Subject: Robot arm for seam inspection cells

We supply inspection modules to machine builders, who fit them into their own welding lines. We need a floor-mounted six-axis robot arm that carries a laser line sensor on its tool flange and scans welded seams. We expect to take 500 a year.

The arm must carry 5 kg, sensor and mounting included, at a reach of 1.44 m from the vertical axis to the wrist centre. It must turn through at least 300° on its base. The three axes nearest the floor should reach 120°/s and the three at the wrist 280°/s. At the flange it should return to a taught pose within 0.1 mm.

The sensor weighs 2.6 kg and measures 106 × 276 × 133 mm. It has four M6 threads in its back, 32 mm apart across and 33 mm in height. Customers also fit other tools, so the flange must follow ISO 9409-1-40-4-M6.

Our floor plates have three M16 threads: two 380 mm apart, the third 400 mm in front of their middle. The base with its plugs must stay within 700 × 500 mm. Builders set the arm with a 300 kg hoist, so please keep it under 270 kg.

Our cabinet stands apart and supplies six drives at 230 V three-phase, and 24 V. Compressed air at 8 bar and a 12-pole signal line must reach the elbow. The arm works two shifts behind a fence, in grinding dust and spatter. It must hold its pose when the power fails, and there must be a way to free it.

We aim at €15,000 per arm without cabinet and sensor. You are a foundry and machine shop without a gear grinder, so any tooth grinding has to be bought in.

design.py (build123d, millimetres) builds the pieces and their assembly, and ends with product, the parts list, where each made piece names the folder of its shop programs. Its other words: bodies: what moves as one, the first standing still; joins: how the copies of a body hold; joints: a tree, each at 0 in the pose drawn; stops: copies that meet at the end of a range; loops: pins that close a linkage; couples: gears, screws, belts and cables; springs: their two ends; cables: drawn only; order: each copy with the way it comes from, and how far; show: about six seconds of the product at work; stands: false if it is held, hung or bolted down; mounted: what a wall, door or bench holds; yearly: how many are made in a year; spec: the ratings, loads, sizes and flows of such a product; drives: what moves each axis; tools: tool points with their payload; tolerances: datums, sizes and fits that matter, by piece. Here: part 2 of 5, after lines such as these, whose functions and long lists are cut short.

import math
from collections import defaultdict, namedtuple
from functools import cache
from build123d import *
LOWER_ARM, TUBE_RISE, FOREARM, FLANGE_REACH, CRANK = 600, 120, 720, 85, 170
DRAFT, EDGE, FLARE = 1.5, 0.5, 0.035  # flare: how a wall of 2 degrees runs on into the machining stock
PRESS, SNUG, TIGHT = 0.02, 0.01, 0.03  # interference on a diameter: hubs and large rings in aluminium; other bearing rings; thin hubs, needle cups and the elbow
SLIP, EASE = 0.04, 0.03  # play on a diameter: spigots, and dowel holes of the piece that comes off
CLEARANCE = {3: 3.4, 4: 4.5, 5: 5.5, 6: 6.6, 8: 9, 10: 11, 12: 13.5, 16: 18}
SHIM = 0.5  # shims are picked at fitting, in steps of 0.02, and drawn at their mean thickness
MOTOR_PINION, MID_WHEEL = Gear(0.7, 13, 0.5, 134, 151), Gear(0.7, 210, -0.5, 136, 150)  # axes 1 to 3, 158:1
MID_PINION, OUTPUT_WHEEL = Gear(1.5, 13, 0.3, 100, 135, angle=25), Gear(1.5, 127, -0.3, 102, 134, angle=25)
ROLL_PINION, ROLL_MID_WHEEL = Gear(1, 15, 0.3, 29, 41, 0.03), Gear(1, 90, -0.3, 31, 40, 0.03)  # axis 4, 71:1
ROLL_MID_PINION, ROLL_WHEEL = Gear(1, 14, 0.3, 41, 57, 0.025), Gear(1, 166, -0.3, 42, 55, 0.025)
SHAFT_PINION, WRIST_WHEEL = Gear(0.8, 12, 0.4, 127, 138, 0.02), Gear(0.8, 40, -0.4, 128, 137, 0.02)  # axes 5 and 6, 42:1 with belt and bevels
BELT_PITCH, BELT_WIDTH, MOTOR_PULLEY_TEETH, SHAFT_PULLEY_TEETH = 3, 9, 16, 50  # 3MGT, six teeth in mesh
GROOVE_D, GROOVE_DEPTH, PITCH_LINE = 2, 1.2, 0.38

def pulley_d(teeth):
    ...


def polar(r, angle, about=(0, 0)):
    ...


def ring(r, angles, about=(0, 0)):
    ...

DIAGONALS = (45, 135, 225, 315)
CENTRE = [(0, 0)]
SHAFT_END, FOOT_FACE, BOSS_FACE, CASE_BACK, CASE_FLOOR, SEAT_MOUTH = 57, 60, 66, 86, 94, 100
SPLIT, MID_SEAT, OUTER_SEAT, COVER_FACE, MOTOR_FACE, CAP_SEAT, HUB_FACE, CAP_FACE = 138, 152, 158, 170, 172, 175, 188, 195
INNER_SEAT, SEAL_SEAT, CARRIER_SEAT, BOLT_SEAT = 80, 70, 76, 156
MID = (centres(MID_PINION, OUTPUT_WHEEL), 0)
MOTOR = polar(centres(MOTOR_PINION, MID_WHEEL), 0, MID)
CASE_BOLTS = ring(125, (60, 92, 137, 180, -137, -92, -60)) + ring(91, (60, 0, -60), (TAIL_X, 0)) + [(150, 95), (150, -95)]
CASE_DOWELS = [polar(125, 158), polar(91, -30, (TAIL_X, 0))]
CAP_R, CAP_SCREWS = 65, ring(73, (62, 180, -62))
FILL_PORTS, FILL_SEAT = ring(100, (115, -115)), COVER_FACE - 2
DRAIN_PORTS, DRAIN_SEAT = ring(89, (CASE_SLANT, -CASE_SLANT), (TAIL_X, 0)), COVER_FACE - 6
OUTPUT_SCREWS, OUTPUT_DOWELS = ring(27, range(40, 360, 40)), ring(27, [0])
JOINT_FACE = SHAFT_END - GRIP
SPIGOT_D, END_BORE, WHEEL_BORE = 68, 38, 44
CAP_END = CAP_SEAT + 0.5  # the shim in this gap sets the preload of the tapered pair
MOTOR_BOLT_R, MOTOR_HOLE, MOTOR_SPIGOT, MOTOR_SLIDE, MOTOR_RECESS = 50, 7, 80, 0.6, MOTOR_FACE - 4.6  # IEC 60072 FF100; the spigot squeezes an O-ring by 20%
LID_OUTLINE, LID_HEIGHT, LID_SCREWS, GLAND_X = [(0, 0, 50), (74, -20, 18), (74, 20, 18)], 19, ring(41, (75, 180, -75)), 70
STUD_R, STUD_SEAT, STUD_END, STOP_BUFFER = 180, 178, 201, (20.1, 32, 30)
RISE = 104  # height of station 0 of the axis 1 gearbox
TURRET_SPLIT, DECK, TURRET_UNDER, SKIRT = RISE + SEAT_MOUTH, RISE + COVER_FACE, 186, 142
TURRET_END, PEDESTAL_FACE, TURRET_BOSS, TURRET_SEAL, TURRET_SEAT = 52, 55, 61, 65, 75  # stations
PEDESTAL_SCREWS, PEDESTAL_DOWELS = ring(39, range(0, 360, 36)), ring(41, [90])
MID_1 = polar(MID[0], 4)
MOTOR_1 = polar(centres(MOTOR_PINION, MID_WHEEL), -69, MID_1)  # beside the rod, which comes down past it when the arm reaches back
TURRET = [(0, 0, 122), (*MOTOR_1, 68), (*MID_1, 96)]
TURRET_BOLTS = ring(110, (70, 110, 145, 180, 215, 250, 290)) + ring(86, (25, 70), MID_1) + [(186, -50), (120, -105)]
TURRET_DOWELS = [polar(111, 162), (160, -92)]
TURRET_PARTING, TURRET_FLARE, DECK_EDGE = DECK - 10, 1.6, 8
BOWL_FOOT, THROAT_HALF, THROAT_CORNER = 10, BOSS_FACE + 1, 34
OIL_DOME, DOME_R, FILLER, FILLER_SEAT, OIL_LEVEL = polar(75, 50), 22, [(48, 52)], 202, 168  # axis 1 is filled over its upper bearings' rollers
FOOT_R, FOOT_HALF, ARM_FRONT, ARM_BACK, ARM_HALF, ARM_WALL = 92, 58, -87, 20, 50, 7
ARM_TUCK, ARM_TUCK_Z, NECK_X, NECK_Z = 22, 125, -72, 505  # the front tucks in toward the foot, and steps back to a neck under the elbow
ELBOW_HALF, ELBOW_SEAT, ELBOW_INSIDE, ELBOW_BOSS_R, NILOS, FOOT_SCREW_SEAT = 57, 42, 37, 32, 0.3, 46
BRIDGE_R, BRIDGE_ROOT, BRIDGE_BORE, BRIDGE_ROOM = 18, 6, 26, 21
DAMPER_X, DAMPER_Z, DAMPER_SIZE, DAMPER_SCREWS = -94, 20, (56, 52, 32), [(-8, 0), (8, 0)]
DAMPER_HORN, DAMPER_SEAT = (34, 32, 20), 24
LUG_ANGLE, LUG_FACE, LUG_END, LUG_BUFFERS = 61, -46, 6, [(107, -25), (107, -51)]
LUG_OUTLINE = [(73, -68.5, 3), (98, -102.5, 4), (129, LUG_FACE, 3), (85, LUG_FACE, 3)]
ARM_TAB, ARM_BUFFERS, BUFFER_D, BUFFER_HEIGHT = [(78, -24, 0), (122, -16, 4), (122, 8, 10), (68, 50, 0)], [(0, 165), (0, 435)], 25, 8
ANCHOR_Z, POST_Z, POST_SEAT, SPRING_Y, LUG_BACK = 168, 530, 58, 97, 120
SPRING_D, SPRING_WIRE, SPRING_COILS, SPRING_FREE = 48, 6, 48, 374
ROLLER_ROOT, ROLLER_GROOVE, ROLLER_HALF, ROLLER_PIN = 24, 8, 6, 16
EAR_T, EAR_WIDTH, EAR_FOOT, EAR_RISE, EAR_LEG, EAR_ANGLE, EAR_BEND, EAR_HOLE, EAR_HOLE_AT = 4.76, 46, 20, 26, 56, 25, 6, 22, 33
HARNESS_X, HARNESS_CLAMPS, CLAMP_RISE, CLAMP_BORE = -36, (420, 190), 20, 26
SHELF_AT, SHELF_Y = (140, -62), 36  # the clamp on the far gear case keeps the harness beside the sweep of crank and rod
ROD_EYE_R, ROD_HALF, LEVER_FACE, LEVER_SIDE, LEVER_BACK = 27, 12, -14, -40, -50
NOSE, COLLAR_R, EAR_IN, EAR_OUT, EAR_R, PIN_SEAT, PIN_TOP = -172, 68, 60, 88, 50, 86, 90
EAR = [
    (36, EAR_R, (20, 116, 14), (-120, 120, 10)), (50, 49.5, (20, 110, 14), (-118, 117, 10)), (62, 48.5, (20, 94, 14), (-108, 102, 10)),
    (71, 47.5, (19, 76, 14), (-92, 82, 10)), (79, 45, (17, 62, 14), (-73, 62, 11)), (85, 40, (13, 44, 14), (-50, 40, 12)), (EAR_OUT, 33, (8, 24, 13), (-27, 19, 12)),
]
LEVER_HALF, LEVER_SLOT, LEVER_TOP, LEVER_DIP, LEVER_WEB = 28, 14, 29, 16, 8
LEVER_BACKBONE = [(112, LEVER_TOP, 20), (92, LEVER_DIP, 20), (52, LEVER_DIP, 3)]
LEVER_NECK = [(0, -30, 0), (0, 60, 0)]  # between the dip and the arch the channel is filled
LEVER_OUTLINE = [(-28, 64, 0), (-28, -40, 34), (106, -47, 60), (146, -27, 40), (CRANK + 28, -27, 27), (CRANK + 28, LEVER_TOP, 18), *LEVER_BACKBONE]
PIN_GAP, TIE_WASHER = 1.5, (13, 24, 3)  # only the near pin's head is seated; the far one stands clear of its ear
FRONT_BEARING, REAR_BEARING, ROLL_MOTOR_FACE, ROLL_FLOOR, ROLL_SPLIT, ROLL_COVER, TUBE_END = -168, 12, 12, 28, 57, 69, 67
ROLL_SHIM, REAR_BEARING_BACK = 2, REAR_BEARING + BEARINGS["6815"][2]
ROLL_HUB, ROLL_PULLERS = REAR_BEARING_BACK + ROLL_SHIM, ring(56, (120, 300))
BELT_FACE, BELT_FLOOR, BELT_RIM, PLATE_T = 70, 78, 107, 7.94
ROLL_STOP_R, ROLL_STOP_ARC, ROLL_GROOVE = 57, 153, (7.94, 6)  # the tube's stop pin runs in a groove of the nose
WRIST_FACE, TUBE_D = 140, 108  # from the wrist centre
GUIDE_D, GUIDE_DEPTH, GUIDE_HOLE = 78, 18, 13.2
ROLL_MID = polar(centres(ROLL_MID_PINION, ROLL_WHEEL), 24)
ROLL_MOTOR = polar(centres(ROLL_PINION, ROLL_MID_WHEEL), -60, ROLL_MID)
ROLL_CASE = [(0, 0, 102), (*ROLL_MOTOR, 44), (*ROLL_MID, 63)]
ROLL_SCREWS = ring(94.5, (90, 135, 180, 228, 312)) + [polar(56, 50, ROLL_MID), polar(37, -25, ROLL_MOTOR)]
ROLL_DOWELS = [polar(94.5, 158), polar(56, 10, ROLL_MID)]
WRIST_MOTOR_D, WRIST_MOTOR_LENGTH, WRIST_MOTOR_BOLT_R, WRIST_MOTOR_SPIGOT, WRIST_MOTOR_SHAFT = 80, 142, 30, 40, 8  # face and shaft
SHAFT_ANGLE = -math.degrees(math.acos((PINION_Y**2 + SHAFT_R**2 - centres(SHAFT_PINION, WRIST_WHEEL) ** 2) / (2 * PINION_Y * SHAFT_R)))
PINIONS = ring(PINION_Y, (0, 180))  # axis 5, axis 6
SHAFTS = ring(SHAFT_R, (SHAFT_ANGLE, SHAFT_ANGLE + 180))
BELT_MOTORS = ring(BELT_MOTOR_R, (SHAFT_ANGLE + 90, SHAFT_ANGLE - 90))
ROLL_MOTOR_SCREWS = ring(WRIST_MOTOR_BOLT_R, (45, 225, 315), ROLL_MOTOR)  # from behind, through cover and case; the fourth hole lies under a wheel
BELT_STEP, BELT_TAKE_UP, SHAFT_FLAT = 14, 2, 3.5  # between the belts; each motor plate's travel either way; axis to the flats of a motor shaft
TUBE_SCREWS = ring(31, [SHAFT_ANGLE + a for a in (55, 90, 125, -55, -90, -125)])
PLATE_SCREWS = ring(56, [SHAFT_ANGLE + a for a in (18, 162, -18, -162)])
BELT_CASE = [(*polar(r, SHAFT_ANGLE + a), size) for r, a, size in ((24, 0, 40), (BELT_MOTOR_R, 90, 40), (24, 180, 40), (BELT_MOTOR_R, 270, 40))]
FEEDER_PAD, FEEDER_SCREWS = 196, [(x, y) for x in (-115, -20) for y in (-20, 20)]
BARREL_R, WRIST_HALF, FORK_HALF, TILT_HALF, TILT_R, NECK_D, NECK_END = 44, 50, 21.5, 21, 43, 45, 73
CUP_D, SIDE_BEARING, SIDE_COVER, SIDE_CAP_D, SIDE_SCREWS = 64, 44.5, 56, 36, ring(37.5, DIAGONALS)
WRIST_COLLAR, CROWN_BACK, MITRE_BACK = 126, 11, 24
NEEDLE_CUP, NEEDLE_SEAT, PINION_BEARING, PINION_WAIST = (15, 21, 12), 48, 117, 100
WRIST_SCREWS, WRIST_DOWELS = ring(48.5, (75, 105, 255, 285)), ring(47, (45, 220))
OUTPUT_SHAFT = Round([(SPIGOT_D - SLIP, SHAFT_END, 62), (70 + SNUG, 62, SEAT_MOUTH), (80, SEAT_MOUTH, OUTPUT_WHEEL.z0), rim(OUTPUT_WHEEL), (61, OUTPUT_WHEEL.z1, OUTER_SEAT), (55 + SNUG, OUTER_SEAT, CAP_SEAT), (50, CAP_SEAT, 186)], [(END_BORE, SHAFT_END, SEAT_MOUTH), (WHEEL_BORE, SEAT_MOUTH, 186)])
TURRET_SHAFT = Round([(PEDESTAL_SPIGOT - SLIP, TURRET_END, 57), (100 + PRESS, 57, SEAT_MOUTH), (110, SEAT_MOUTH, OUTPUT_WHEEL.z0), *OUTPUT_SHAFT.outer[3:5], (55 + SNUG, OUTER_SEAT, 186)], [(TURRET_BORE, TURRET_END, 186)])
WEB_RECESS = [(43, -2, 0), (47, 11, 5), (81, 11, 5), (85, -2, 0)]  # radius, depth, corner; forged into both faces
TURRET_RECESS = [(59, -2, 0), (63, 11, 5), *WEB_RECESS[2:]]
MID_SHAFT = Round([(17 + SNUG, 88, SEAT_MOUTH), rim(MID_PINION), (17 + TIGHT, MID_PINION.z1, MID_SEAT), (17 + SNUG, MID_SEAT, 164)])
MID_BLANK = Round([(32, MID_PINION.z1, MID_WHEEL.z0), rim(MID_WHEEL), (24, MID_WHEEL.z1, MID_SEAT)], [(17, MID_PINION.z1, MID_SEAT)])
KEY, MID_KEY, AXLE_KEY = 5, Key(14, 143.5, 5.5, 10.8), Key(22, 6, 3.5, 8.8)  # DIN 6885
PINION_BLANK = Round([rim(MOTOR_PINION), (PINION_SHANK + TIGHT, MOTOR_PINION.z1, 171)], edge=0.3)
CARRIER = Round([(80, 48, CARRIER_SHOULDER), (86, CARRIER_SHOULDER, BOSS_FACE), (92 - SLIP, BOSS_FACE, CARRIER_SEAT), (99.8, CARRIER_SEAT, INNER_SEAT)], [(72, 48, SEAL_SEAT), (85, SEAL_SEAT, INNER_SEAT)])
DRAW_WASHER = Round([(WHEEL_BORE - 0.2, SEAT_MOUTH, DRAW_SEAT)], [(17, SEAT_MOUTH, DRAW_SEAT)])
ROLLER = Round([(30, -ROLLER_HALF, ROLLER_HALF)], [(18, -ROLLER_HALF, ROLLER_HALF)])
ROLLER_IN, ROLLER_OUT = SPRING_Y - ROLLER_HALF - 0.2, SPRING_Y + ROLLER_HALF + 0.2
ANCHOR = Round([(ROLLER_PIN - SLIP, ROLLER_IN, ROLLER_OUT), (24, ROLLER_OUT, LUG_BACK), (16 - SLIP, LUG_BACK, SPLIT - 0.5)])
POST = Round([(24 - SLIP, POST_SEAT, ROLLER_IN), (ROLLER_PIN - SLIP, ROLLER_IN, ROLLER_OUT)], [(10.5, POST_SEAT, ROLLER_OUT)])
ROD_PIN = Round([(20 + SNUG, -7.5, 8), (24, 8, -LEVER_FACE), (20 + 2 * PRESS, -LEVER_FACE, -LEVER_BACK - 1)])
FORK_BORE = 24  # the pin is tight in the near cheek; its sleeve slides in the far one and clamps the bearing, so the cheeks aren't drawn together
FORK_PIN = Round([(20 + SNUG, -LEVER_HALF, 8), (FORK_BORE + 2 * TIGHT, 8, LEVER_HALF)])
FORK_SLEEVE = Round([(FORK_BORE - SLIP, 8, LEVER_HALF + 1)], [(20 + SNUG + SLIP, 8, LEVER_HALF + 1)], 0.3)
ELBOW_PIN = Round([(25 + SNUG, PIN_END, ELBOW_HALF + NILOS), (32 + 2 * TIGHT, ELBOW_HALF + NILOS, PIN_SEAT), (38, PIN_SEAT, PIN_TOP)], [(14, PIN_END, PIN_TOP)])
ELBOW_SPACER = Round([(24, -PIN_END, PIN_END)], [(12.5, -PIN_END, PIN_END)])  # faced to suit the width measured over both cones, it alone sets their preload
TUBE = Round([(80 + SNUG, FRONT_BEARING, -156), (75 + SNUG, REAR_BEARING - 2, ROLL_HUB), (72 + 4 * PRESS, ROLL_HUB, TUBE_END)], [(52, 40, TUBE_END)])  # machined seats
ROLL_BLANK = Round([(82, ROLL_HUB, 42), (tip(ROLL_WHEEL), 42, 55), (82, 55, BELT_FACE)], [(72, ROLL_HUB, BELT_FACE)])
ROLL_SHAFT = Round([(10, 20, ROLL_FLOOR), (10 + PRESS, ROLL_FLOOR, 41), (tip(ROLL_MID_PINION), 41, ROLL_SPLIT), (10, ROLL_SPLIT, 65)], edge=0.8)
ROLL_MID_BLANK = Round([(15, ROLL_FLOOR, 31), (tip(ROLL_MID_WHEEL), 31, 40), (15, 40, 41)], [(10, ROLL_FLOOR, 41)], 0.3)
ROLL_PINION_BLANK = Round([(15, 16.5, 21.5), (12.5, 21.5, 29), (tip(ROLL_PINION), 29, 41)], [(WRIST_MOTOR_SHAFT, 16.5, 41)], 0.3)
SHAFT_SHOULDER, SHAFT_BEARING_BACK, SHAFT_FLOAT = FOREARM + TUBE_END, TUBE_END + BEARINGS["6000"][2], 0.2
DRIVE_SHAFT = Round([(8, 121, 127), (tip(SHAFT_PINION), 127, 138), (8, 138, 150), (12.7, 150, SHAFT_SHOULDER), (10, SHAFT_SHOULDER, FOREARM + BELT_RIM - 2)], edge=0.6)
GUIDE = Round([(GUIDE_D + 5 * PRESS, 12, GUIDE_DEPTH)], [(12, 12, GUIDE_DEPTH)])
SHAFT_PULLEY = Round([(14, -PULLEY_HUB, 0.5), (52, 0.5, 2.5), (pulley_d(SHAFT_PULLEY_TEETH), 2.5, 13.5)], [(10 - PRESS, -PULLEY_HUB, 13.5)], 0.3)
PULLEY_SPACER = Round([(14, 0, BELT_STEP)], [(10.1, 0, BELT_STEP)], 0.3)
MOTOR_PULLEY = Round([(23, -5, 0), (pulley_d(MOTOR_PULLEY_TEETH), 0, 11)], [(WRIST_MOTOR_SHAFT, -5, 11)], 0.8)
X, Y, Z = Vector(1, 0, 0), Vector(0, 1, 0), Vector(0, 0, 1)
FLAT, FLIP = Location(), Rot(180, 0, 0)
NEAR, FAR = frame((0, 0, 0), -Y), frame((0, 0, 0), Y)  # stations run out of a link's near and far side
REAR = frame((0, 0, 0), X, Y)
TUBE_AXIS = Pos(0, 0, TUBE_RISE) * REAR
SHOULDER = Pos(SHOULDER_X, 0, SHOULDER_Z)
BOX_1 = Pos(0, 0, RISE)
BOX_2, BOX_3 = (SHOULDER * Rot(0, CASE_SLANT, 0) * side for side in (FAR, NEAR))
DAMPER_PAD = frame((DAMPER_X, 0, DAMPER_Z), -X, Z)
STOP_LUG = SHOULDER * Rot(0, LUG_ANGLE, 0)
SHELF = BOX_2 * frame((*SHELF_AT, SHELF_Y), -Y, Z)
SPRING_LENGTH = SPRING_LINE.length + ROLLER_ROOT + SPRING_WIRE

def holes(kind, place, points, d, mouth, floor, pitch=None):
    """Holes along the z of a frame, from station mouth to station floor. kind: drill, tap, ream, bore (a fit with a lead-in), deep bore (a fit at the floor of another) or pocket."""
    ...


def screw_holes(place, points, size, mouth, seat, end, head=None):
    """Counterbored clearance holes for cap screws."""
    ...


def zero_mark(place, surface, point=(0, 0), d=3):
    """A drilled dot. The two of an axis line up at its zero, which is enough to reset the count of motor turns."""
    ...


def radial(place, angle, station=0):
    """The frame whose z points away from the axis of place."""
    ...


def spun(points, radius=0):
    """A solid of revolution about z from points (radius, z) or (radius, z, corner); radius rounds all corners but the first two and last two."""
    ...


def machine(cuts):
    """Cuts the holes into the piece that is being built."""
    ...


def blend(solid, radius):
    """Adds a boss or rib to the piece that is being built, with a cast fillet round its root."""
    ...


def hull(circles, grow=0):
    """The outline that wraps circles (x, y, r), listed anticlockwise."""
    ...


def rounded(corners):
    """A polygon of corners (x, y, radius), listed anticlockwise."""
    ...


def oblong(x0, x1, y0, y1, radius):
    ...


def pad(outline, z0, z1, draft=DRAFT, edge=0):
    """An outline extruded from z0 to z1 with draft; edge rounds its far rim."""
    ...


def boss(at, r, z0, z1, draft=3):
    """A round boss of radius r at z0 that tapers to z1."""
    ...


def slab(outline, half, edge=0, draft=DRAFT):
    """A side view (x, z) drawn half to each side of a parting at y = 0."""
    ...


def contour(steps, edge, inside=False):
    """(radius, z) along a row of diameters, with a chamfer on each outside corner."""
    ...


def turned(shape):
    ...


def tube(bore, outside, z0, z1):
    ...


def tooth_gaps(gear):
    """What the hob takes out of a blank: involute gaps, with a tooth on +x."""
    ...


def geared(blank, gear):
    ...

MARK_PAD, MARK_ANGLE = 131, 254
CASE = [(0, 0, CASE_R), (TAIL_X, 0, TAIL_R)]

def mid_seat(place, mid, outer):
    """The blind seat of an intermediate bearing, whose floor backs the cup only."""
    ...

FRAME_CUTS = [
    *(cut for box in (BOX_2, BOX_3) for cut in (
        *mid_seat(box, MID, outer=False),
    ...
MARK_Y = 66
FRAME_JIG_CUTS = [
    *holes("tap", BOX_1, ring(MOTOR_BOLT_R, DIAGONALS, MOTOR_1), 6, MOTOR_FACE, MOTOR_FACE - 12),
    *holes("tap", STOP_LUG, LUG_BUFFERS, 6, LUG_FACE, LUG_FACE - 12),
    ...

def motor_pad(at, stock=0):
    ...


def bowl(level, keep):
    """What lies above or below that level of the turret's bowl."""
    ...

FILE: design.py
@cache
def frame_body():
    with BuildPart() as cheeks:
        add(bowl(TURRET_SPLIT, Keep.TOP))
        extrude(REAR * oblong(-THROAT_HALF, THROAT_HALF, DECK, 600, THROAT_CORNER), 300, both=True, mode=Mode.SUBTRACT)
        fillet([e for e in cheeks.edges(Select.LAST) if e.bounding_box().max.X < -100], DECK_EDGE)
        behind = [(-110, -50, 0), (-85, -THROAT_HALF - 1, 20), (-55, -100, 0), (-40, -160, 0), (200, -160, 0)]
        extrude(Pos(0, 0, DECK) * rounded([(-120, 0, 0), *behind, *((x, -y, r) for x, y, r in behind[::-1])]), 200, mode=Mode.SUBTRACT)
    with BuildPart() as case:
        add(pad(hull(CASE), SPLIT, CASE_BACK, edge=16))
        blend([boss((0, 0), 68, CASE_BACK + 1, BOSS_FACE, 20), boss(MID, 30, CASE_BACK + 1, 78, 15)], 4)
    with BuildPart() as part:
        add([pad(hull(TURRET, TURRET_FLARE), TURRET_PARTING, TURRET_SPLIT), pad(hull(TURRET, TURRET_FLARE), TURRET_PARTING, DECK, edge=DECK_EDGE)])
        add(cheeks.part)
        add([box * case.part for box in (BOX_2, BOX_3)])
        lug = hull([(0, ANCHOR_Z, 18), (0, 110, 28)])
        add([SHOULDER * NEAR * pad(lug, side * SPLIT, side * LUG_BACK) for side in (1, -1)])
        blend(boss((0, 0), 64, DECK - 1, RISE + 192, 40), 10)
        add(BOX_1 * motor_pad(MOTOR_1))
        add(BOX_1 * pad(hull([(*OIL_DOME, DOME_R + 7)]), COVER_FACE - 1, FILLER_SEAT + 2, edge=5))
        add([BOX_1 * pad(hull([(*OIL_DOME, 12), (*MID_1, 12)]), COVER_FACE - 1, 177, edge=3), BOX_1 * boss(MID_1, 30, COVER_FACE - 1, MOTOR_FACE - 0.2, 45)])
        add(STOP_LUG * NEAR * pad(rounded(LUG_OUTLINE), -LUG_END, CASE_BACK + 6, 0))
        add(SHELF * pad(oblong(-14, CASE_BACK + 2 - SHELF_Y, -12, 12, 4), 0, ARM_WALL, 0))
        add(SHOULDER * FAR * pad(oblong(FOOT_R - 14, FOOT_R, -7, 7, 2), MARK_Y - 4, CASE_BACK + 1, 0))  # pad for the zero mark
    return part.part


@cache
def case_room():
    with BuildPart() as part:
        add(pad(hull(CASE, -10), SPLIT + 8, CASE_FLOOR, edge=8))
        add([boss(at, 12, CASE_BACK, SPLIT + 9, DRAFT) for at in CASE_BOLTS + CASE_DOWELS], mode=Mode.SUBTRACT)
        add([boss((0, 0), 63, CASE_BACK, SEAT_MOUTH, 10), boss(MID, 32, CASE_BACK, SEAT_MOUTH, 15)], mode=Mode.SUBTRACT)
        add(boss((0, 0), 35, SEAT_MOUTH + 1, BOSS_FACE - 6, DRAFT))
    return part.part


@cache
def turret_room():
    with BuildPart() as part:
        add(spun([(0, 92), (102, 92), (101, 134), (80, OUTER_SEAT), (36, OUTER_SEAT), (35, 171), (24, 180), (23, 200), (0, 200)]))
        add(boss(MID_1, 77, 92, MID_SEAT, 1))
        add(boss(MOTOR_1, 22, 92, MID_SEAT))
        add(pad(hull([(-60, 44, 54), (-76, 0, 58), (-60, -44, 54)]), 130, 156, 5, 10))
        add(pad(hull([(*OIL_DOME, DOME_R)]), 134, FILLER_SEAT - 11, edge=5))  # room for the warm oil
        add(pad(hull([(*OIL_DOME, 4.5), (0, 0, 4.5)]), 150, CAP_END + 1))  # oil ways, which also let the air out above both upper bearings
        add(pad(hull([(*OIL_DOME, 4.5), (*MID_1, 4.5)]), 150, OIL_LEVEL + 3))
    return part.part


def frame_rooms():
    return [BOX_1 * turret_room(), BOX_2 * case_room(), BOX_3 * case_room()]


def make_frame():
    with BuildPart() as part:
        add(frame_body())
        add(frame_rooms(), mode=Mode.SUBTRACT)
        machine(FRAME_CUTS + FRAME_JIG_CUTS)
    return part.part


DRAIN = [(125, -58)]
TURRET_COVER_CUTS = [
    *holes("bore", BOX_1, CENTRE, 140 - PRESS, SEAT_MOUTH, TURRET_SEAT),
    *holes("bore", BOX_1, CENTRE, 120, TURRET_SEAT, TURRET_SEAL),
    *holes("pocket", BOX_1, CENTRE, 106, TURRET_SEAL, TURRET_BOSS - 1),
    *mid_seat(BOX_1, MID_1, outer=False),
    *screw_holes(FLAT, TURRET_BOLTS[:7], 8, SKIRT, TURRET_UNDER + 2, TURRET_SPLIT),
    *screw_holes(FLAT, TURRET_BOLTS[7:], 8, TURRET_UNDER, TURRET_UNDER + 2, TURRET_SPLIT),
    *holes("ream", FLAT, TURRET_DOWELS, 8 + EASE, TURRET_SPLIT, TURRET_SPLIT - 11),
    *holes("pocket", FLAT, [(STUD_R, 0)], 38, STUD_SEAT - 2, STUD_SEAT),
    *holes("bore", FLAT, [(STUD_R, 0)], 20, STUD_SEAT, STUD_END),
    *holes("pocket", FLAT, DRAIN, 34, TURRET_UNDER - 4, TURRET_UNDER - 2),
    *holes("tap", FLAT, DRAIN, 16, TURRET_UNDER - 2, TURRET_SPLIT + 3, 1.5),
]
SKIRT_MARKS = [cut for angle, surface, d in ((MARK_ANGLE, 127.5, 5), (MARK_ANGLE - 20, 129.6, 3)) for cut in holes("drill", radial(FLAT, angle, 166), CENTRE, d, surface + 1.5, surface - 0.9)]


def turret_cover_body(stock=0):
    with BuildPart() as part:
        add(bowl(TURRET_SPLIT + stock, Keep.BOTTOM))
        fillet(part.faces().sort_by(Axis.Z)[0].edges(), BOWL_FOOT)
        add(boss((0, 0), 99, SKIRT, TURRET_UNDER), mode=Mode.SUBTRACT)
        add(pad(hull(TURRET, FLARE * stock), TURRET_SPLIT + stock, TURRET_UNDER, 2, 2))
        blend(boss((0, 0), 86, 190, RISE + TURRET_BOSS, 15), 4)
        add([boss(MID_1, 30, 190, 182), boss((STUD_R, 0), 18, 190, STUD_SEAT - 2), boss(DRAIN[0], 14, 190, TURRET_UNDER - 4)])
    return part.part


def turret_cover_room():  # oil sump and shaft hole
    with BuildPart() as part:
        add(spun([(80, 216), (82, 196, 4), (97, 196, 4), (99, 207), (98, 216)]))
        add(boss(MID_1, 30, 190, 217), mode=Mode.SUBTRACT)
        add(spun([(0, 153), (49, 153), (50, 172), (65, 187), (66, 207), (65, 218), (0, 218)]))
    return part.part


def make_turret_cover():
    with BuildPart() as part:
        add(turret_cover_body())
        add(turret_cover_room(), mode=Mode.SUBTRACT)
        machine(TURRET_COVER_CUTS + SKIRT_MARKS)
    return part.part


PULLER_AT = [(175, -92)]  # thread for drawing the cover off its dowels
SHOULDER_COVER_CUTS = [
    *holes("bore", FLAT, CENTRE, 80 - SNUG, BOLT_SEAT, HUB_FACE + 1),
    *holes("bore", FLAT, CENTRE, 80.4, HUB_FACE, HUB_FACE - 4.5),
    *mid_seat(FLAT, MID, outer=True),
    *holes("ream", FLAT, CASE_DOWELS, 8 + EASE, SPLIT, SPLIT + 11),
    *screw_holes(FLAT, CASE_BOLTS, 8, COVER_FACE, BOLT_SEAT, SPLIT, 21),
    *holes("tap", FLAT, CAP_SCREWS, 6, HUB_FACE, HUB_FACE - 15),
    *holes("bore", FLAT, [MOTOR], MOTOR_SPIGOT + MOTOR_SLIDE, MOTOR_FACE, MOTOR_RECESS),
    *holes("pocket", FLAT, [MOTOR], 24, MOTOR_RECESS, 150),
    *holes("tap", FLAT, ring(MOTOR_BOLT_R, DIAGONALS, MOTOR), 6, MOTOR_FACE, MOTOR_FACE - 12),
    *holes("pocket", FLAT, FILL_PORTS, 32, COVER_FACE + 4, FILL_SEAT),
    *holes("tap", FLAT, FILL_PORTS, 16, FILL_SEAT, 149, 1.5),
    *holes("pocket", FLAT, DRAIN_PORTS, 16, COVER_FACE, DRAIN_SEAT),
    *holes("drill", FLAT, DRAIN_PORTS, 9, DRAIN_SEAT, SPLIT),
    *holes("tap", FLAT, DRAIN_PORTS, 12, DRAIN_SEAT, DRAIN_SEAT - 12, 1.5),
    *holes("pocket", FLAT, PULLER_AT, 12, COVER_FACE, COVER_FACE - 6),
    *holes("tap", FLAT, PULLER_AT, 8, COVER_FACE - 6, COVER_FACE - 19),
]


def shoulder_cover_body(stock=0):
    with BuildPart() as part:
        add(pad(hull(CASE, FLARE * stock), SPLIT - stock, COVER_FACE, 2, 20))
        blend(boss((0, 0), 88, COVER_FACE - 1, HUB_FACE + stock, 45), 12)
        add([boss(at, 10, COVER_FACE - 1, HUB_FACE + stock) for at in CAP_SCREWS])
        blend(pad(hull([(*MID, 28)]), COVER_FACE - 1, 185, 3, 3), 4)
        add(motor_pad(MOTOR, stock))
    return part.part


def shoulder_cover_room():
    with BuildPart() as part:
        add(pad(hull(CASE, -24), SPLIT - 3, 161, 3, 6))
        add([boss((0, 0), 52, 165, BOLT_SEAT), boss(MID, 30, 165, MID_SEAT), boss(MOTOR, 92, 165, MID_SEAT + 1), *(boss(at, 22, 165, MID_SEAT + 1) for at in FILL_PORTS)], mode=Mode.SUBTRACT)
        add([boss(at, 15, 165, SPLIT - 4, 2) for at in CASE_BOLTS], mode=Mode.SUBTRACT)
        add(boss((0, 0), 37, 150, 204, 2))
    return part.part


def make_shoulder_cover():
    with BuildPart() as part:
        add(shoulder_cover_body())
        add(shoulder_cover_room(), mode=Mode.SUBTRACT)
        machine(SHOULDER_COVER_CUTS)
    return part.part


CAP_SPIGOT = 80 - SLIP
BEARING_CAP_CUTS = [*holes("bore", FLAT, CENTRE, 68, CAP_END, 185), *holes("drill", FLAT, CAP_SCREWS, CLEARANCE[6], HUB_FACE, CAP_FACE)]


def bearing_cap_body(stock=0):
    with BuildPart() as part:
        add(boss((0, 0), CAP_R, CAP_FACE + stock, HUB_FACE - stock, 2))
        add([pad(hull([(x, y, 8), (0.7 * x, 0.7 * y, 12)]), CAP_FACE + stock, HUB_FACE - stock, 2) for x, y in CAP_SCREWS])
        add(boss((0, 0), CAP_SPIGOT / 2 + 1.2 * stock, HUB_FACE, CAP_END - stock, stock))
        add(pad(hull([(0, 0, 31)]), CAP_SEAT - 5, HUB_FACE + 1, 5, 3), mode=Mode.SUBTRACT)
    return part.part


def make_bearing_cap():
    with BuildPart() as part:
        add(bearing_cap_body())
        machine(BEARING_CAP_CUTS)
    return part.part


LID_SEAT = 14
LID_CUTS = screw_holes(FLAT, LID_SCREWS, 4, LID_HEIGHT, LID_SEAT, 0)


def motor_lid_body(stock=0):
    with BuildPart() as part:
        add(pad(hull(LID_OUTLINE, FLARE * stock), -stock, LID_HEIGHT, 2, 3))
        blend(boss((0, 0), 25, LID_HEIGHT - 1, LID_HEIGHT + 4 + stock, 15), 3)
    return part.part


def motor_lid_room():
    with BuildPart() as part:
        add(pad(hull(LID_OUTLINE, -5), -2, LID_SEAT, 2, 3))
        add([boss(at, 8, LID_HEIGHT, -6, 2) for at in LID_SCREWS], mode=Mode.SUBTRACT)
        add(pad(hull([(0, 0, 20)]), LID_SEAT - 1, LID_SEAT + 4, 15, 3))
    return part.part


def make_motor_lid():
    with BuildPart() as part:
        add(motor_lid_body())
        add(motor_lid_room(), mode=Mode.SUBTRACT)
        machine(LID_CUTS)
    return part.part


GLAND_THREAD = holes("tap", FLAT, [(GLAND_X, 0)], 16, EAR_T, -3, 1.5)


def gland_blank():
    with BuildSketch() as sketch:
        add(hull(LID_OUTLINE))
        Circle(30, mode=Mode.SUBTRACT)
        with Locations(*LID_SCREWS):
            Circle(2.5, mode=Mode.SUBTRACT)
    return sketch.face()


def make_gland_plate():
    with BuildPart() as part:
        extrude(gland_blank(), EAR_T)
        machine(GLAND_THREAD)
    return part.part


OUTPUT_CUTS = [*holes("tap", FLAT, OUTPUT_SCREWS, 8, SHAFT_END, SHAFT_END + 20), *holes("ream", FLAT, OUTPUT_DOWELS, 8, SHAFT_END, SHAFT_END + 11)]
TURRET_WHEEL_CUTS = [*holes("tap", FLAT, PEDESTAL_SCREWS, 10, TURRET_END, TURRET_END + 18), *holes("ream", FLAT, PEDESTAL_DOWELS, 8, TURRET_END, TURRET_END + 11)]


def web_faces(recess):
    return [[(r, face + side * depth, corner) for r, depth, corner in recess] for face, side in ((OUTPUT_WHEEL.z0, 1), (OUTPUT_WHEEL.z1, -1))]


def main_wheel(shape, recess, cuts):
    with BuildPart() as part:
        add(turned(shape))
        add([spun(face) for face in web_faces(recess)], mode=Mode.SUBTRACT)
        machine(cuts)
        add(tooth_gaps(OUTPUT_WHEEL), mode=Mode.SUBTRACT)
    return part.part


def make_output_wheel():
    return main_wheel(OUTPUT_SHAFT, WEB_RECESS, OUTPUT_CUTS)


def make_turret_wheel():
    return main_wheel(TURRET_SHAFT, TURRET_RECESS, TURRET_WHEEL_CUTS)


def make_key(key):  # DIN 6885 A
    with BuildPart() as part:
        with BuildSketch(Plane.YZ.offset(key.floor)):
            with Locations((0, key.at)):
                SlotOverall(key.length, KEY, rotation=90)
        extrude(amount=KEY)
    return part.part


def make_intermediate_shaft():
    with BuildPart() as part:
        add(geared(MID_SHAFT, MID_PINION))
        add(make_key(MID_KEY), mode=Mode.SUBTRACT)
    return part.part


def make_intermediate_wheel():
    with BuildPart() as part:
        add(turned(MID_BLANK))
        with Locations((MID_KEY.way / 2, 0, MID_KEY.at)):
            Box(MID_KEY.way, KEY, 30, mode=Mode.SUBTRACT)
        add(tooth_gaps(MID_WHEEL), mode=Mode.SUBTRACT)
    return part.part


def make_motor_pinion():
    return geared(PINION_BLANK, MOTOR_PINION)


def make_bearing_carrier():
    return turned(CARRIER)


def make_draw_washer():
    return turned(DRAW_WASHER)


# ================================================================ lower arm, springs and linkage
CLAMP_SCREWS, ELBOW_MARK = [(HARNESS_X, -z) for z in HARNESS_CLAMPS], 120
LOWER_ARM_CUTS = [
    *holes("bore", FAR, CENTRE, SPIGOT_D, FOOT_FACE, JOINT_FACE),
    *holes("pocket", FAR, CENTRE, 30, JOINT_FACE, 42),
    *holes("ream", FAR, OUTPUT_DOWELS, 8 + EASE, JOINT_FACE, SHAFT_END - 11),
    *holes("drill", FAR, OUTPUT_DOWELS, 6, JOINT_FACE, 42),  # vents the pin's hole
    *screw_holes(FAR, OUTPUT_SCREWS, 8, 43, FOOT_SCREW_SEAT, SHAFT_END, 17),
    *holes("bore", NEAR, CENTRE, 100 - PRESS, FOOT_FACE, 48),
    *holes("pocket", NEAR, CENTRE, 94, 48, 42),
    *(cut for side in (NEAR, FAR) for cut in (
        *holes("bore", Pos(0, 0, LOWER_ARM) * side, CENTRE, 47 - TIGHT, ELBOW_HALF, ELBOW_SEAT),
        *holes("pocket", Pos(0, 0, LOWER_ARM) * side, CENTRE, 41, ELBOW_SEAT, ELBOW_SEAT - 1),
        *holes("bore", Pos(0, 0, LOWER_ARM) * side, CENTRE, 32, ELBOW_SEAT - 1, ELBOW_INSIDE - 1),
        *holes("pocket", Pos(0, 0, LOWER_ARM) * side, CENTRE, BRIDGE_BORE, ELBOW_INSIDE - 1, -1),
        *holes("bore", Pos(0, 0, POST_Z) * side, CENTRE, 24, POST_SEAT + 2, POST_SEAT),
        *holes("tap", Pos(0, 0, POST_Z) * side, CENTRE, 10, POST_SEAT, 39))),
    *holes("drill", FAR, CLAMP_SCREWS, CLEARANCE[5], ARM_HALF, ARM_HALF - ARM_WALL),
    *zero_mark(Pos(0, 0, LOWER_ARM) * FAR, ARM_HALF, polar(EAR_R + 4, ELBOW_MARK)),
]
LOWER_ARM_JIG_CUTS = [
    *holes("tap", DAMPER_PAD, DAMPER_SCREWS, 6, DAMPER_HORN[2], DAMPER_HORN[2] - 16),
    *holes("tap", REAR, ARM_BUFFERS, 6, ARM_BACK, ARM_BACK - 12),
    *zero_mark(REAR, FOOT_R - 1.2, (ARM_HALF - 3, 0)),
]


@cache
def lower_arm_body():
    side_view = [(ARM_FRONT + ARM_TUCK, 20, 0), (ARM_BACK, 20, 0), (ARM_BACK, 622, 18), (-32, 622, 25), (-73, 540, 120), (ARM_FRONT - 1, 450, 400), (ARM_FRONT + 2, ARM_TUCK_Z, 20)]
    with BuildPart() as part:
        add(slab(rounded([(x, z, r or 16) for x, z, r in side_view]), ARM_HALF, 12))
        add(slab(rounded([(-110, NECK_Z - 10, 3), (NECK_X, NECK_Z, 3), (NECK_X + 4, 560, 3), (-110, 560, 3)]), FOOT_HALF, draft=-DRAFT), mode=Mode.SUBTRACT)
        blend(slab(Rot(0, 0, -60) * hull([(0, 0, FOOT_R)]), FOOT_HALF, 7), 3)
        add(slab(oblong(DAMPER_X, -60, DAMPER_Z - 30, DAMPER_Z + 30, 2), 28, draft=1))
        length, width, height = DAMPER_HORN
        add(slab(oblong(DAMPER_X - height, DAMPER_X + 6, DAMPER_Z - length / 2, DAMPER_Z + length / 2, 4), width / 2, 3, 1))
        add(NEAR * pad(rounded(ARM_TAB), ARM_HALF - ARM_WALL, FOOT_HALF - 0.5))
        for side in (NEAR, FAR):
            add(side * boss((0, 0), 62, 50, FOOT_FACE, 10))
            add(Pos(0, 0, LOWER_ARM) * side * boss((0, 0), ELBOW_BOSS_R + 1, 0, ELBOW_HALF, DRAFT))
            blend(Pos(0, 0, POST_Z) * side * boss((0, 0), 17, 30, POST_SEAT + 2), 3)
    return part.part


@cache
def lower_arm_room():
    inside, front, back = ARM_HALF - ARM_WALL, ARM_FRONT + ARM_WALL, ARM_BACK - ARM_WALL
    column = [(front + 17, 55, 10), (back, 55, 10), (back, 575, 10), (-52, 575, 10), (NECK_X + ARM_WALL + 1, NECK_Z, 100), (front, 448, 200), (front + 3, ARM_TUCK_Z, 20)]
    head = [(-10, 450, 8), (55, 450, 8), (55, 665, 8), (-110, 665, 8), (-110, 548, 8), (-40, 548, 8)]
    foot = [(-125, -75, 8), (-90, -125, 8), (125, -125, 8), (125, 150, 8), (-20, 150, 8), (-76, 28, 20), (-76, -20, 20), (-64, -40, 5)]
    root = BRIDGE_R + ELBOW_INSIDE * math.tan(math.radians(DRAFT))
    bridge = spun([(0, 0), (BRIDGE_R, 0), (root, ELBOW_INSIDE, BRIDGE_ROOT), (root + BRIDGE_ROOT + 1, ELBOW_INSIDE), (0, inside)])
    with BuildPart() as part:
        add(slab(rounded(column), inside, 6))
        add([slab(rounded(head), inside), slab(rounded(foot), inside)])
        for side in (NEAR, FAR):
            add(Pos(0, 0, LOWER_ARM) * side * boss((0, 0), 31, ARM_HALF, ELBOW_INSIDE), mode=Mode.SUBTRACT)
            add(Pos(0, 0, LOWER_ARM) * side * bridge, mode=Mode.SUBTRACT)
        add([slab(oblong(6, ARM_BACK - 2, z - 9, z + 9, 4), ARM_HALF, draft=0) for _, z in ARM_BUFFERS], mode=Mode.SUBTRACT)  # ribs behind the buffers
        add(NEAR * boss((0, 0), 44, 30, 85))
    return part.part


def make_lower_arm():
    with BuildPart() as part:
        add(lower_arm_body())
        add(lower_arm_room(), mode=Mode.SUBTRACT)
        machine(LOWER_ARM_CUTS + LOWER_ARM_JIG_CUTS)
    return part.part


def damper_room():
    x, y = (size / 2 + 0.5 for size in DAMPER_HORN[:2])
    return pad(oblong(-x, x, -y, y, 3), 0, DAMPER_HORN[2], 1)

def make_damper():  # a cap over the lower arm's horn
    length, width, height = DAMPER_SIZE
    with BuildPart() as part:
        add(pad(oblong(-length / 2, length / 2, -width / 2, width / 2, 9), 0, height, 6, 3))
        add(damper_room(), mode=Mode.SUBTRACT)
        machine(holes("pocket", FLAT, DAMPER_SCREWS, 13, height, DAMPER_SEAT) + holes("drill", FLAT, DAMPER_SCREWS, 7.8, DAMPER_SEAT, DAMPER_HORN[2]))
    return part.part


CRANK_SPIGOT = END_BORE - 2 * SLIP
CRANK_CUTS = [
    *holes("ream", NEAR, [(CRANK, 0)], 20, -LEVER_BACK, -LEVER_FACE - 2),
    *holes("ream", NEAR, OUTPUT_DOWELS, 8 + EASE, JOINT_FACE, SHAFT_END - 11),
    *holes("tap", NEAR, CENTRE, 16, FOOT_FACE, 24),
]


def crank_body(stock=0):
    with BuildPart() as part:
        add(NEAR * pad(hull([(0, 0, 38), (CRANK, 0, 22)], FLARE * stock), -LEVER_FACE - stock, -LEVER_SIDE - 3, 2, 3))
        blend(NEAR * boss((0, 0), 35, 30, JOINT_FACE + stock, 1), 2)
        add([NEAR * boss((CRANK, 0), 18, 30, stock - LEVER_BACK, 2), NEAR * boss((0, 0), CRANK_SPIGOT / 2 + stock, JOINT_FACE - 1, FOOT_FACE + stock, stock)])
        add(NEAR * pad(hull([(62, 0, 20), (130, 0, 14)]), 40, 24, 8, 4), mode=Mode.SUBTRACT)
    return part.part


def make_crank():
    with BuildPart() as part:
        add(crank_body())
        machine(CRANK_CUTS)
    return part.part


ROD_EYES = [(0, 0), (0, LOWER_ARM)]
ROD_CUTS = [*holes("bore", NEAR, ROD_EYES, 35 - PRESS, -ROD_HALF, 6), *holes("pocket", NEAR, ROD_EYES, 31, 6, ROD_HALF + 1)]  # the shoulder lies between bearing and lever, so the rod is captive


def rod_body():
    with BuildPart() as part:
        add(slab(hull([(0, 14, 12), (2, 520, 22), (0, LOWER_ARM - 6, 19), (-2, 520, 22)]), ROD_HALF - 1, 5, 3))
        add([slab(hull([(*at, ROD_EYE_R)]), ROD_HALF, draft=3) for at in ROD_EYES])
    return part.part


def make_parallel_rod():
    with BuildPart() as part:
        add(rod_body())
        machine(ROD_CUTS)
    return part.part


ROD_PIN_CUTS = holes("tap", FLAT, CENTRE, 8, ROD_PIN.outer[0][1], 11) + holes("tap", FLAT, CENTRE, 8, ROD_PIN.outer[-1][2], 31)


def make_rod_pin():
    with BuildPart() as part:
        add(turned(ROD_PIN))
        machine(ROD_PIN_CUTS)
    return part.part


FORK_PIN_CUTS = holes("tap", FLAT, CENTRE, 8, -LEVER_HALF, 18 - LEVER_HALF)


def make_fork_pin():
    with BuildPart() as part:
        add(turned(FORK_PIN))
        machine(FORK_PIN_CUTS)
    return part.part


def make_fork_sleeve():
    return turned(FORK_SLEEVE)


PULLER_THREAD = holes("tap", FLAT, CENTRE, 16, PIN_TOP, PIN_TOP - 20)


def make_elbow_pin():
    with BuildPart() as part:
        add(turned(ELBOW_PIN))
        machine(PULLER_THREAD)
    return part.part


def make_elbow_spacer():
    return turned(ELBOW_SPACER)


ANCHOR_CUTS = holes("tap", FLAT, CENTRE, 10, SPLIT - 0.5, SPLIT - 23) + holes("tap", FLAT, CENTRE, 5, ROLLER_IN, ROLLER_IN + 10)


def make_spring_anchor():
    with BuildPart() as part:
        add(turned(ANCHOR))
        machine(ANCHOR_CUTS)
    return part.part


def make_spring_post():
    return turned(POST)


def make_spring_roller():  # the hook lies still in its groove, and the roller swings on a bush
    with BuildPart() as part:
        add(turned(ROLLER))
        Torus((ROLLER_ROOT + ROLLER_GROOVE) / 2, ROLLER_GROOVE / 2, mode=Mode.SUBTRACT)
    return part.part


def make_balance_spring():
    """A tension spring of 3.7 N/mm with a hook at each end; the pair takes 190 N m off axis 2 at full lean."""
    r = (SPRING_D - SPRING_WIRE) / 2
    span = SPRING_LENGTH - 4 * r + 2
    with BuildPart() as part:
        with BuildSketch(Plane.XZ), Locations((r, SPRING_LENGTH / 2)):
            Rectangle(SPRING_WIRE / 3, span)
            with GridLocations(0, span / (SPRING_COILS - 1), 1, SPRING_COILS):
                Circle(SPRING_WIRE / 2)
        revolve(axis=Axis.Z)
        for end in (FLAT, Pos(0, 0, SPRING_LENGTH) * FLIP):
            add(end * Pos(0, 0, r) * NEAR * Solid.make_torus(r, SPRING_WIRE / 2))
            add(end * Pos(0, 0, 2 * r) * REAR * tube(0, SPRING_WIRE - 1, 0, r))
            split(bisect_by=Plane(end))
    return part.part


def make_lifting_ear():
    bend_centre = (0, EAR_RISE, EAR_T + EAR_BEND)
    with BuildPart() as part:
        half = EAR_WIDTH / 2
        extrude(rounded([(-half, -EAR_FOOT, 5), (half, -EAR_FOOT, 5), (half, EAR_RISE, 0), (-half, EAR_RISE, 0)]), EAR_T)
        Hole(CLEARANCE[10] / 2)
        revolve(part.faces().sort_by(Axis.Y)[-1], Axis(bend_centre, X), EAR_ANGLE)
        with BuildSketch(Plane(Pos(*bend_centre) * Rot(EAR_ANGLE, 0, 0) * Pos(0, 0, -EAR_T - EAR_BEND))):
            add(rounded([(-half, 0, 0), (half, 0, 0), (half, EAR_LEG, 5), (-half, EAR_LEG, 5)]))
            with Locations((0, EAR_HOLE_AT)):
                Circle(EAR_HOLE / 2, mode=Mode.SUBTRACT)
        extrude(amount=EAR_T)
    return part.part


# ================================================================ upper arm
def wrist_motor_bolts(at):
    return ring(WRIST_MOTOR_BOLT_R, DIAGONALS, at)


def roll_seat(place, mouth, floor):
    """A blind bearing seat with a relief under the inner ring."""
    return holes("bore", place, [ROLL_MID], 26 - SNUG, mouth, floor) + holes("pocket", place, [ROLL_MID], 20, floor, floor + math.copysign(1, floor - mouth))


ELBOW_CUTS = [
    *holes("bore", TUBE_AXIS, CENTRE, 100 - PRESS, NOSE, FRONT_BEARING + 10),
    *holes("bore", TUBE_AXIS, CENTRE, 95 - PRESS, REAR_BEARING_BACK, REAR_BEARING),
    *roll_seat(TUBE_AXIS, ROLL_FLOOR, 20 - SHIM),
    *holes("bore", TUBE_AXIS, [ROLL_MOTOR], WRIST_MOTOR_SPIGOT, ROLL_FLOOR, ROLL_MOTOR_FACE - 1),
    *holes("drill", TUBE_AXIS, ROLL_MOTOR_SCREWS, CLEARANCE[4], ROLL_SPLIT, ROLL_MOTOR_FACE),
    *holes("tap", TUBE_AXIS, ROLL_SCREWS, 5, ROLL_SPLIT, ROLL_SPLIT - 12),
    *holes("ream", TUBE_AXIS, ROLL_DOWELS, 5, ROLL_SPLIT, ROLL_SPLIT - 7),
    *(cut for side, seat in ((NEAR, PIN_SEAT), (FAR, PIN_SEAT - PIN_GAP)) for cut in (
        *holes("pocket", side, CENTRE, 42, EAR_OUT + 2, seat),
        *holes("bore", side, CENTRE, 32, seat, EAR_IN - 1))),
    *holes("bore", Pos(CRANK, 0, 0) * NEAR, CENTRE, FORK_BORE, LEVER_HALF, -LEVER_HALF - 1),
]
ELBOW_JIG_CUTS = [
    *holes("tap", FLAT, FEEDER_SCREWS, 8, FEEDER_PAD, FEEDER_PAD - 12),
    *zero_mark(radial(FAR, ELBOW_MARK, EAR_IN + 4), EAR_R - 1.7),
    *zero_mark(radial(TUBE_AXIS, 90, NOSE + 10), COLLAR_R),
]
SIDE_BOSS = 73


@cache
def elbow_body():
    barrel = [(0, NOSE), (COLLAR_R, NOSE), (COLLAR_R, -144), (62, -136), (68, 12), (100, 35), (100, 45), (0, 45)]
    with BuildPart() as ears:
        loft([on(NEAR, y) * hull([(0, 0, r), rear, front]) for y, r, rear, front in EAR])
        add(NEAR * boss((0, 0), 30, EAR_OUT - 1, EAR_OUT + 2, 45))
        add(REAR * pad(oblong(-EAR_IN, EAR_IN, -70, 72, 12), -150, 70, 0), mode=Mode.SUBTRACT)
        mirror(about=Plane.XZ)
    with BuildPart() as lever:
        add(slab(rounded([*LEVER_OUTLINE, (52, 30, 0), (20, 64, 0)]), LEVER_HALF))
        fillet([e for e in lever.edges() if abs(e.center().Y) > LEVER_HALF - 0.1 and (e.center().Z < LEVER_DIP or e.center().X > ROLL_SPLIT)], 6)
        web = [(x, z - LEVER_WEB, 20) for x, z, _ in LEVER_BACKBONE[:2]]
        slot = [(-40, 60, 0), (-40, -60, 0), (210, -60, 0), (210, 40, 0), (138, 40, 0), (138, LEVER_TOP - LEVER_WEB, 3), *web, *LEVER_NECK]
        extrude(NEAR * rounded(slot), LEVER_SLOT, both=True, mode=Mode.SUBTRACT)
        add(slab(oblong(-70, BRIDGE_ROOM, -70, BRIDGE_ROOM, BRIDGE_ROOM), LEVER_HALF + 1, draft=-DRAFT), mode=Mode.SUBTRACT)  # arch over the lower arm's tube
    with BuildPart() as part:
        add(TUBE_AXIS * Rot(0, 0, 90) * spun(barrel, 5))
        add(TUBE_AXIS * pad(hull(ROLL_CASE), ROLL_SPLIT, 37, edge=3))
        blend(TUBE_AXIS * pad(hull([(10, 10, 52), *ROLL_CASE[1:]], -2), 45, ROLL_MOTOR_FACE + 2, edge=4), 3)
        add(TUBE_AXIS * boss(ROLL_MOTOR, 37, 20, ROLL_MOTOR_FACE, 0))
        add([ears.part, lever.part])
        add(NEAR * pad(hull([(0, TUBE_RISE, 19)]), 58, SIDE_BOSS, 5, 2))
        add(slab(oblong(-130, 0, 160, FEEDER_PAD, 8), 32, 6))  # pad for a wire feeder
    return part.part


@cache
def elbow_room():
    with BuildPart() as part:
        add(Rot(0, 0, 90) * spun([(0, NOSE - 40), (46, NOSE - 40), (46, -150), (54, -135), (59, -8), (44.5, 4), (44.5, 22), (64, 22), (87, 39), (88, ROLL_SPLIT + 8), (0, ROLL_SPLIT + 8)]))
        add(pad(hull([(*ROLL_MID, 50), (*ROLL_MOTOR, 24)]), ROLL_SPLIT + 8, ROLL_FLOOR))
        add(boss(ROLL_MOTOR_SCREWS[0], 8, ROLL_SPLIT + 8, ROLL_FLOOR, DRAFT))
    return TUBE_AXIS * part.part


def make_elbow_housing():
    with BuildPart() as part:
        add(elbow_body())
        add(elbow_room(), mode=Mode.SUBTRACT)
        with BuildSketch(Plane(TUBE_AXIS).offset(NOSE)):
            SlotArc(Edge.make_three_point_arc(*ring(ROLL_STOP_R, (-ROLL_STOP_ARC, 0, ROLL_STOP_ARC))), ROLL_GROOVE[0])
        extrude(amount=ROLL_GROOVE[1], mode=Mode.SUBTRACT)
        machine(ELBOW_CUTS + ELBOW_JIG_CUTS)
    return part.part


ROLL_SCREW_SEAT, ROLL_MOTOR_SEAT = 63, 65
GEAR_COVER_CUTS = [
    *holes("bore", FLAT, CENTRE, 100, ROLL_SPLIT, 66),
    *roll_seat(FLAT, ROLL_SPLIT, 65),
    *holes("ream", FLAT, ROLL_DOWELS, 5 + EASE, ROLL_SPLIT, ROLL_SPLIT + 7),
    *screw_holes(FLAT, ROLL_SCREWS, 5, ROLL_COVER, ROLL_SCREW_SEAT, ROLL_SPLIT),
    *screw_holes(FLAT, ROLL_MOTOR_SCREWS, 4, ROLL_COVER, ROLL_MOTOR_SEAT, ROLL_SPLIT),
]


def gear_cover_body(stock=0):
    with BuildPart() as part:
        add(pad(hull(ROLL_CASE, FLARE * stock), ROLL_SPLIT - stock, ROLL_COVER, 2, 4))
        add(boss((0, 0), 45, 75, 50), mode=Mode.SUBTRACT)
    return part.part


def make_gear_cover():
    with BuildPart() as part:
        add(gear_cover_body())
        machine(GEAR_COVER_CUTS)
    return part.part


TUBE_FACE = WRIST_FACE - FOREARM
TUBE_SKIN = [(TUBE_D / 2, TUBE_FACE), (TUBE_D / 2, -540), (58, -215), (58, -196), (63, -180), (63, NOSE - 2)]
TUBE_CORE = [(36.5, TUBE_FACE), (36.5, -558), (49, -540), (52.5, -215), (50, -192), (30, -178), (30, 20), (26, 35), (26, TUBE_END)]
TUBE_SPINDLE = [(86, NOSE - 2, FRONT_BEARING), TUBE.outer[0], (77, -156, REAR_BEARING - 2), *TUBE.outer[1:]]
TUBE_CUTS = [
    *holes("tap", FLAT, WRIST_SCREWS, 6, TUBE_FACE, TUBE_FACE + 13),
    *holes("tap", FLAT, TUBE_SCREWS, 5, TUBE_END, TUBE_END - 13),
    *zero_mark(radial(FLAT, 90, NOSE - 5), TUBE_SKIN[-1][0]),
]
TUBE_DOWELS = holes("drill", FLAT, WRIST_DOWELS, 5 + EASE, TUBE_FACE, TUBE_FACE + 15) + holes("drill", FLAT, [(ROLL_STOP_R, 0)], 6, NOSE - 2, NOSE - 11)  # reamed to the bottom


def make_forearm_tube():
    with BuildPart() as part:
        add(spun(TUBE_SKIN + [(43, NOSE - 2)] + contour(TUBE_SPINDLE, EDGE)[2:] + TUBE_CORE[::-1]))
        machine(TUBE_CUTS + TUBE_DOWELS + holes("bore", FLAT, CENTRE, GUIDE_D, TUBE_FACE, TUBE_FACE + GUIDE_DEPTH))
    return part.part


GUIDE_CUTS = holes("bore", FLAT, SHAFTS, GUIDE_HOLE, GUIDE.outer[0][1], GUIDE_DEPTH + 1)


def make_shaft_guide():  # holds both drive shafts in line while the wrist goes on
    with BuildPart() as part:
        add(turned(GUIDE))
        machine(GUIDE_CUTS)
    return part.part


ROLL_WHEEL_CUTS = holes("tap", FLAT, ROLL_PULLERS, 10, ROLL_WHEEL.z1, ROLL_WHEEL.z0 - 3)


def make_roll_wheel():
    with BuildPart() as part:
        add(geared(ROLL_BLANK, ROLL_WHEEL))
        machine(ROLL_WHEEL_CUTS)
    return part.part


def make_roll_shaft():
    return geared(ROLL_SHAFT, ROLL_MID_PINION)


def make_roll_intermediate_wheel():
    return geared(ROLL_MID_BLANK, ROLL_MID_WHEEL)


def hub_screws(blank):
    """The frames of the two set screws in a hub, each over a flat of the motor's shaft."""
    _, z0, z1 = blank.outer[0]
    return [Pos(0, 0, (z0 + z1) / 2) * side for side in (REAR, NEAR)]


def hub_threads(blank):
    return [cut for place in hub_screws(blank) for cut in holes("tap", place, CENTRE, 3, blank.outer[0][0] / 2, SHAFT_FLAT - 1)]


def make_roll_pinion():
    with BuildPart() as part:
        add(geared(ROLL_PINION_BLANK, ROLL_PINION))
        machine(hub_threads(ROLL_PINION_BLANK))
    return part.part


BELT_PILOT, BELT_SCREW_SEAT = 72 - SLIP, BELT_FLOOR - 6
FLOOR_SKIM = 0.5  # the cast floor is milled flat under each pulley's flange
BELT_HOUSING_CUTS = [
    *holes("bore", FLAT, SHAFTS, 26 - SNUG, TUBE_END, SHAFT_BEARING_BACK + SHAFT_FLOAT),
    *holes("pocket", FLAT, SHAFTS, 20, SHAFT_BEARING_BACK + SHAFT_FLOAT, BELT_FLOOR + 1),
    *holes("pocket", FLAT, SHAFTS, SHAFT_PULLEY.outer[1][0] + 2, BELT_FLOOR + 1, BELT_FLOOR - FLOOR_SKIM),
    *screw_holes(FLAT, TUBE_SCREWS, 5, BELT_FLOOR, BELT_SCREW_SEAT, TUBE_END),
    *holes("tap", FLAT, PLATE_SCREWS, 5, BELT_RIM, BELT_RIM - 14),
]
PEEP_D, PEEP_WALL = 8, 61  # a gauge goes through here on to each belt
PEEPHOLES = [radial(FLAT, SHAFT_ANGLE + 30 + 180 * k, BELT_FLOOR + 7 + k * BELT_STEP) * Pos(17, 0, 0) for k in (0, 1)]
PEEP_CUTS = [cut for place in PEEPHOLES for cut in holes("drill", place, CENTRE, PEEP_D, PEEP_WALL, PEEP_WALL - 8)]


def belt_housing_body(stock=0):
    with BuildPart() as part:
        add(pad(hull(BELT_CASE, FLARE * stock), BELT_RIM + stock, BELT_FACE + 3, 2, 8))
        add(boss((0, 0), 44, BELT_FACE + 4, BELT_FACE + 0.2 - stock))
        add(boss((0, 0), BELT_PILOT / 2 + stock, BELT_FACE + 1, TUBE_END - stock, stock))
    return part.part


def belt_housing_room():
    with BuildPart() as part:
        add(pad(hull(BELT_CASE, -6), BELT_RIM + 2, BELT_FLOOR, 2, 3))
        add([boss(at, 7.5, BELT_FLOOR - 1, BELT_RIM + 7, 2) for at in PLATE_SCREWS], mode=Mode.SUBTRACT)
    return part.part


def make_belt_housing():
    with BuildPart() as part:
        add(belt_housing_body())
        add(belt_housing_room(), mode=Mode.SUBTRACT)
        machine(BELT_HOUSING_CUTS + PEEP_CUTS)
    return part.part


PLATE_TOP, PLATE_SEAT = BELT_RIM + PLATE_T, BELT_RIM + 4.5
MOTOR_PLATE_CUTS = [
    *holes("bore", FLAT, BELT_MOTORS[:1], WRIST_MOTOR_SPIGOT, BELT_RIM, PLATE_TOP + 1),
    *screw_holes(FLAT, wrist_motor_bolts(BELT_MOTORS[0]), 4, BELT_RIM, PLATE_SEAT, PLATE_TOP),
]
PLATE_SLIDE, PLATE_SLOTS = SHAFT_ANGLE + 90, PLATE_SCREWS[:2]


def motor_plate_blank():
    with BuildSketch() as sketch:
        add(hull(BELT_CASE))
        split(bisect_by=Plane(polar(BELT_TAKE_UP, PLATE_SLIDE), z_dir=polar(1, PLATE_SLIDE)))
        fillet(sketch.vertices().sort_by(Axis((0, 0, 0), polar(1, PLATE_SLIDE)))[:2], 2)
    return sketch.face()


def make_motor_plate():
    """Carries one motor, and slides on its two slots to tension that motor's belt. Drawn at mid travel; the taut belt holds it 0.7 further in."""
    with BuildPart() as part:
        with BuildSketch(Plane.XY.offset(BELT_RIM)):
            add(motor_plate_blank())
            with Locations(*PLATE_SLOTS):
                SlotCenterToCenter(2 * BELT_TAKE_UP, CLEARANCE[5], rotation=PLATE_SLIDE, mode=Mode.SUBTRACT)
        extrude(amount=PLATE_T)
        machine(MOTOR_PLATE_CUTS)
    return part.part


def pulley(blank, teeth):
    d, z0, z1 = next(s for s in blank.outer if s[0] == pulley_d(teeth))
    with BuildPart() as part:
        add(turned(blank))
        with BuildSketch(Plane.XY.offset(z0)):
            with PolarLocations(d / 2 - GROOVE_DEPTH + GROOVE_D, teeth):
                SlotOverall(2 * GROOVE_D, GROOVE_D)
        extrude(amount=z1 - z0, mode=Mode.SUBTRACT)
    return part.part


def make_shaft_pulley():
    return pulley(SHAFT_PULLEY, SHAFT_PULLEY_TEETH)


def make_motor_pulley():
    with BuildPart() as part:
        add(pulley(MOTOR_PULLEY, MOTOR_PULLEY_TEETH))
        machine(hub_threads(MOTOR_PULLEY))
    return part.part


def make_pulley_spacer():
    return turned(PULLEY_SPACER)


def make_drive_shaft():
    return geared(DRIVE_SHAFT, SHAFT_PINION)


# ================================================================ wrist and tool
SET_SCREW_X, FLUTE_FROM, FLUTE_WIDTH, FLUTE_FLOOR = 110, 78, 12.7, 48.5
WRIST_CUTS = [
    *holes("pocket", REAR, PINIONS, 37, WRIST_FACE, WRIST_COLLAR),
    *holes("pocket", REAR, SHAFTS, 19, WRIST_FACE, WRIST_COLLAR),
    *holes("bore", REAR, PINIONS, 22 - SNUG, WRIST_COLLAR, NEEDLE_SEAT + NEEDLE_CUP[2]),
    *holes("deep bore", REAR, PINIONS, NEEDLE_CUP[1] - TIGHT, NEEDLE_SEAT + NEEDLE_CUP[2], NEEDLE_SEAT),
    *holes("pocket", REAR, PINIONS, 18, NEEDLE_SEAT, 26),
    *holes("bore", REAR, SHAFTS, 16 - SNUG, WRIST_COLLAR, 121),
    *holes("pocket", REAR, SHAFTS, 13, 121, 120),
    *holes("ream", REAR, WRIST_DOWELS, 5, WRIST_FACE, WRIST_FACE - 15),
    *holes("drill", REAR, WRIST_SCREWS, CLEARANCE[6], WRIST_FACE, WRIST_COLLAR - 1),
    *(cut for side in (NEAR, FAR) for cut in (
        *holes("bore", side, CENTRE, CUP_D, WRIST_HALF, FORK_HALF - 2.5),
        *holes("tap", side, SIDE_SCREWS, 3, WRIST_HALF, WRIST_HALF - 7),
        *holes("tap", side, [(SET_SCREW_X, 0)], 5, FLUTE_FLOOR, 40))),
    *holes("tap", NEAR, [(64, 19)], 5, WRIST_HALF, WRIST_HALF - 10),
]
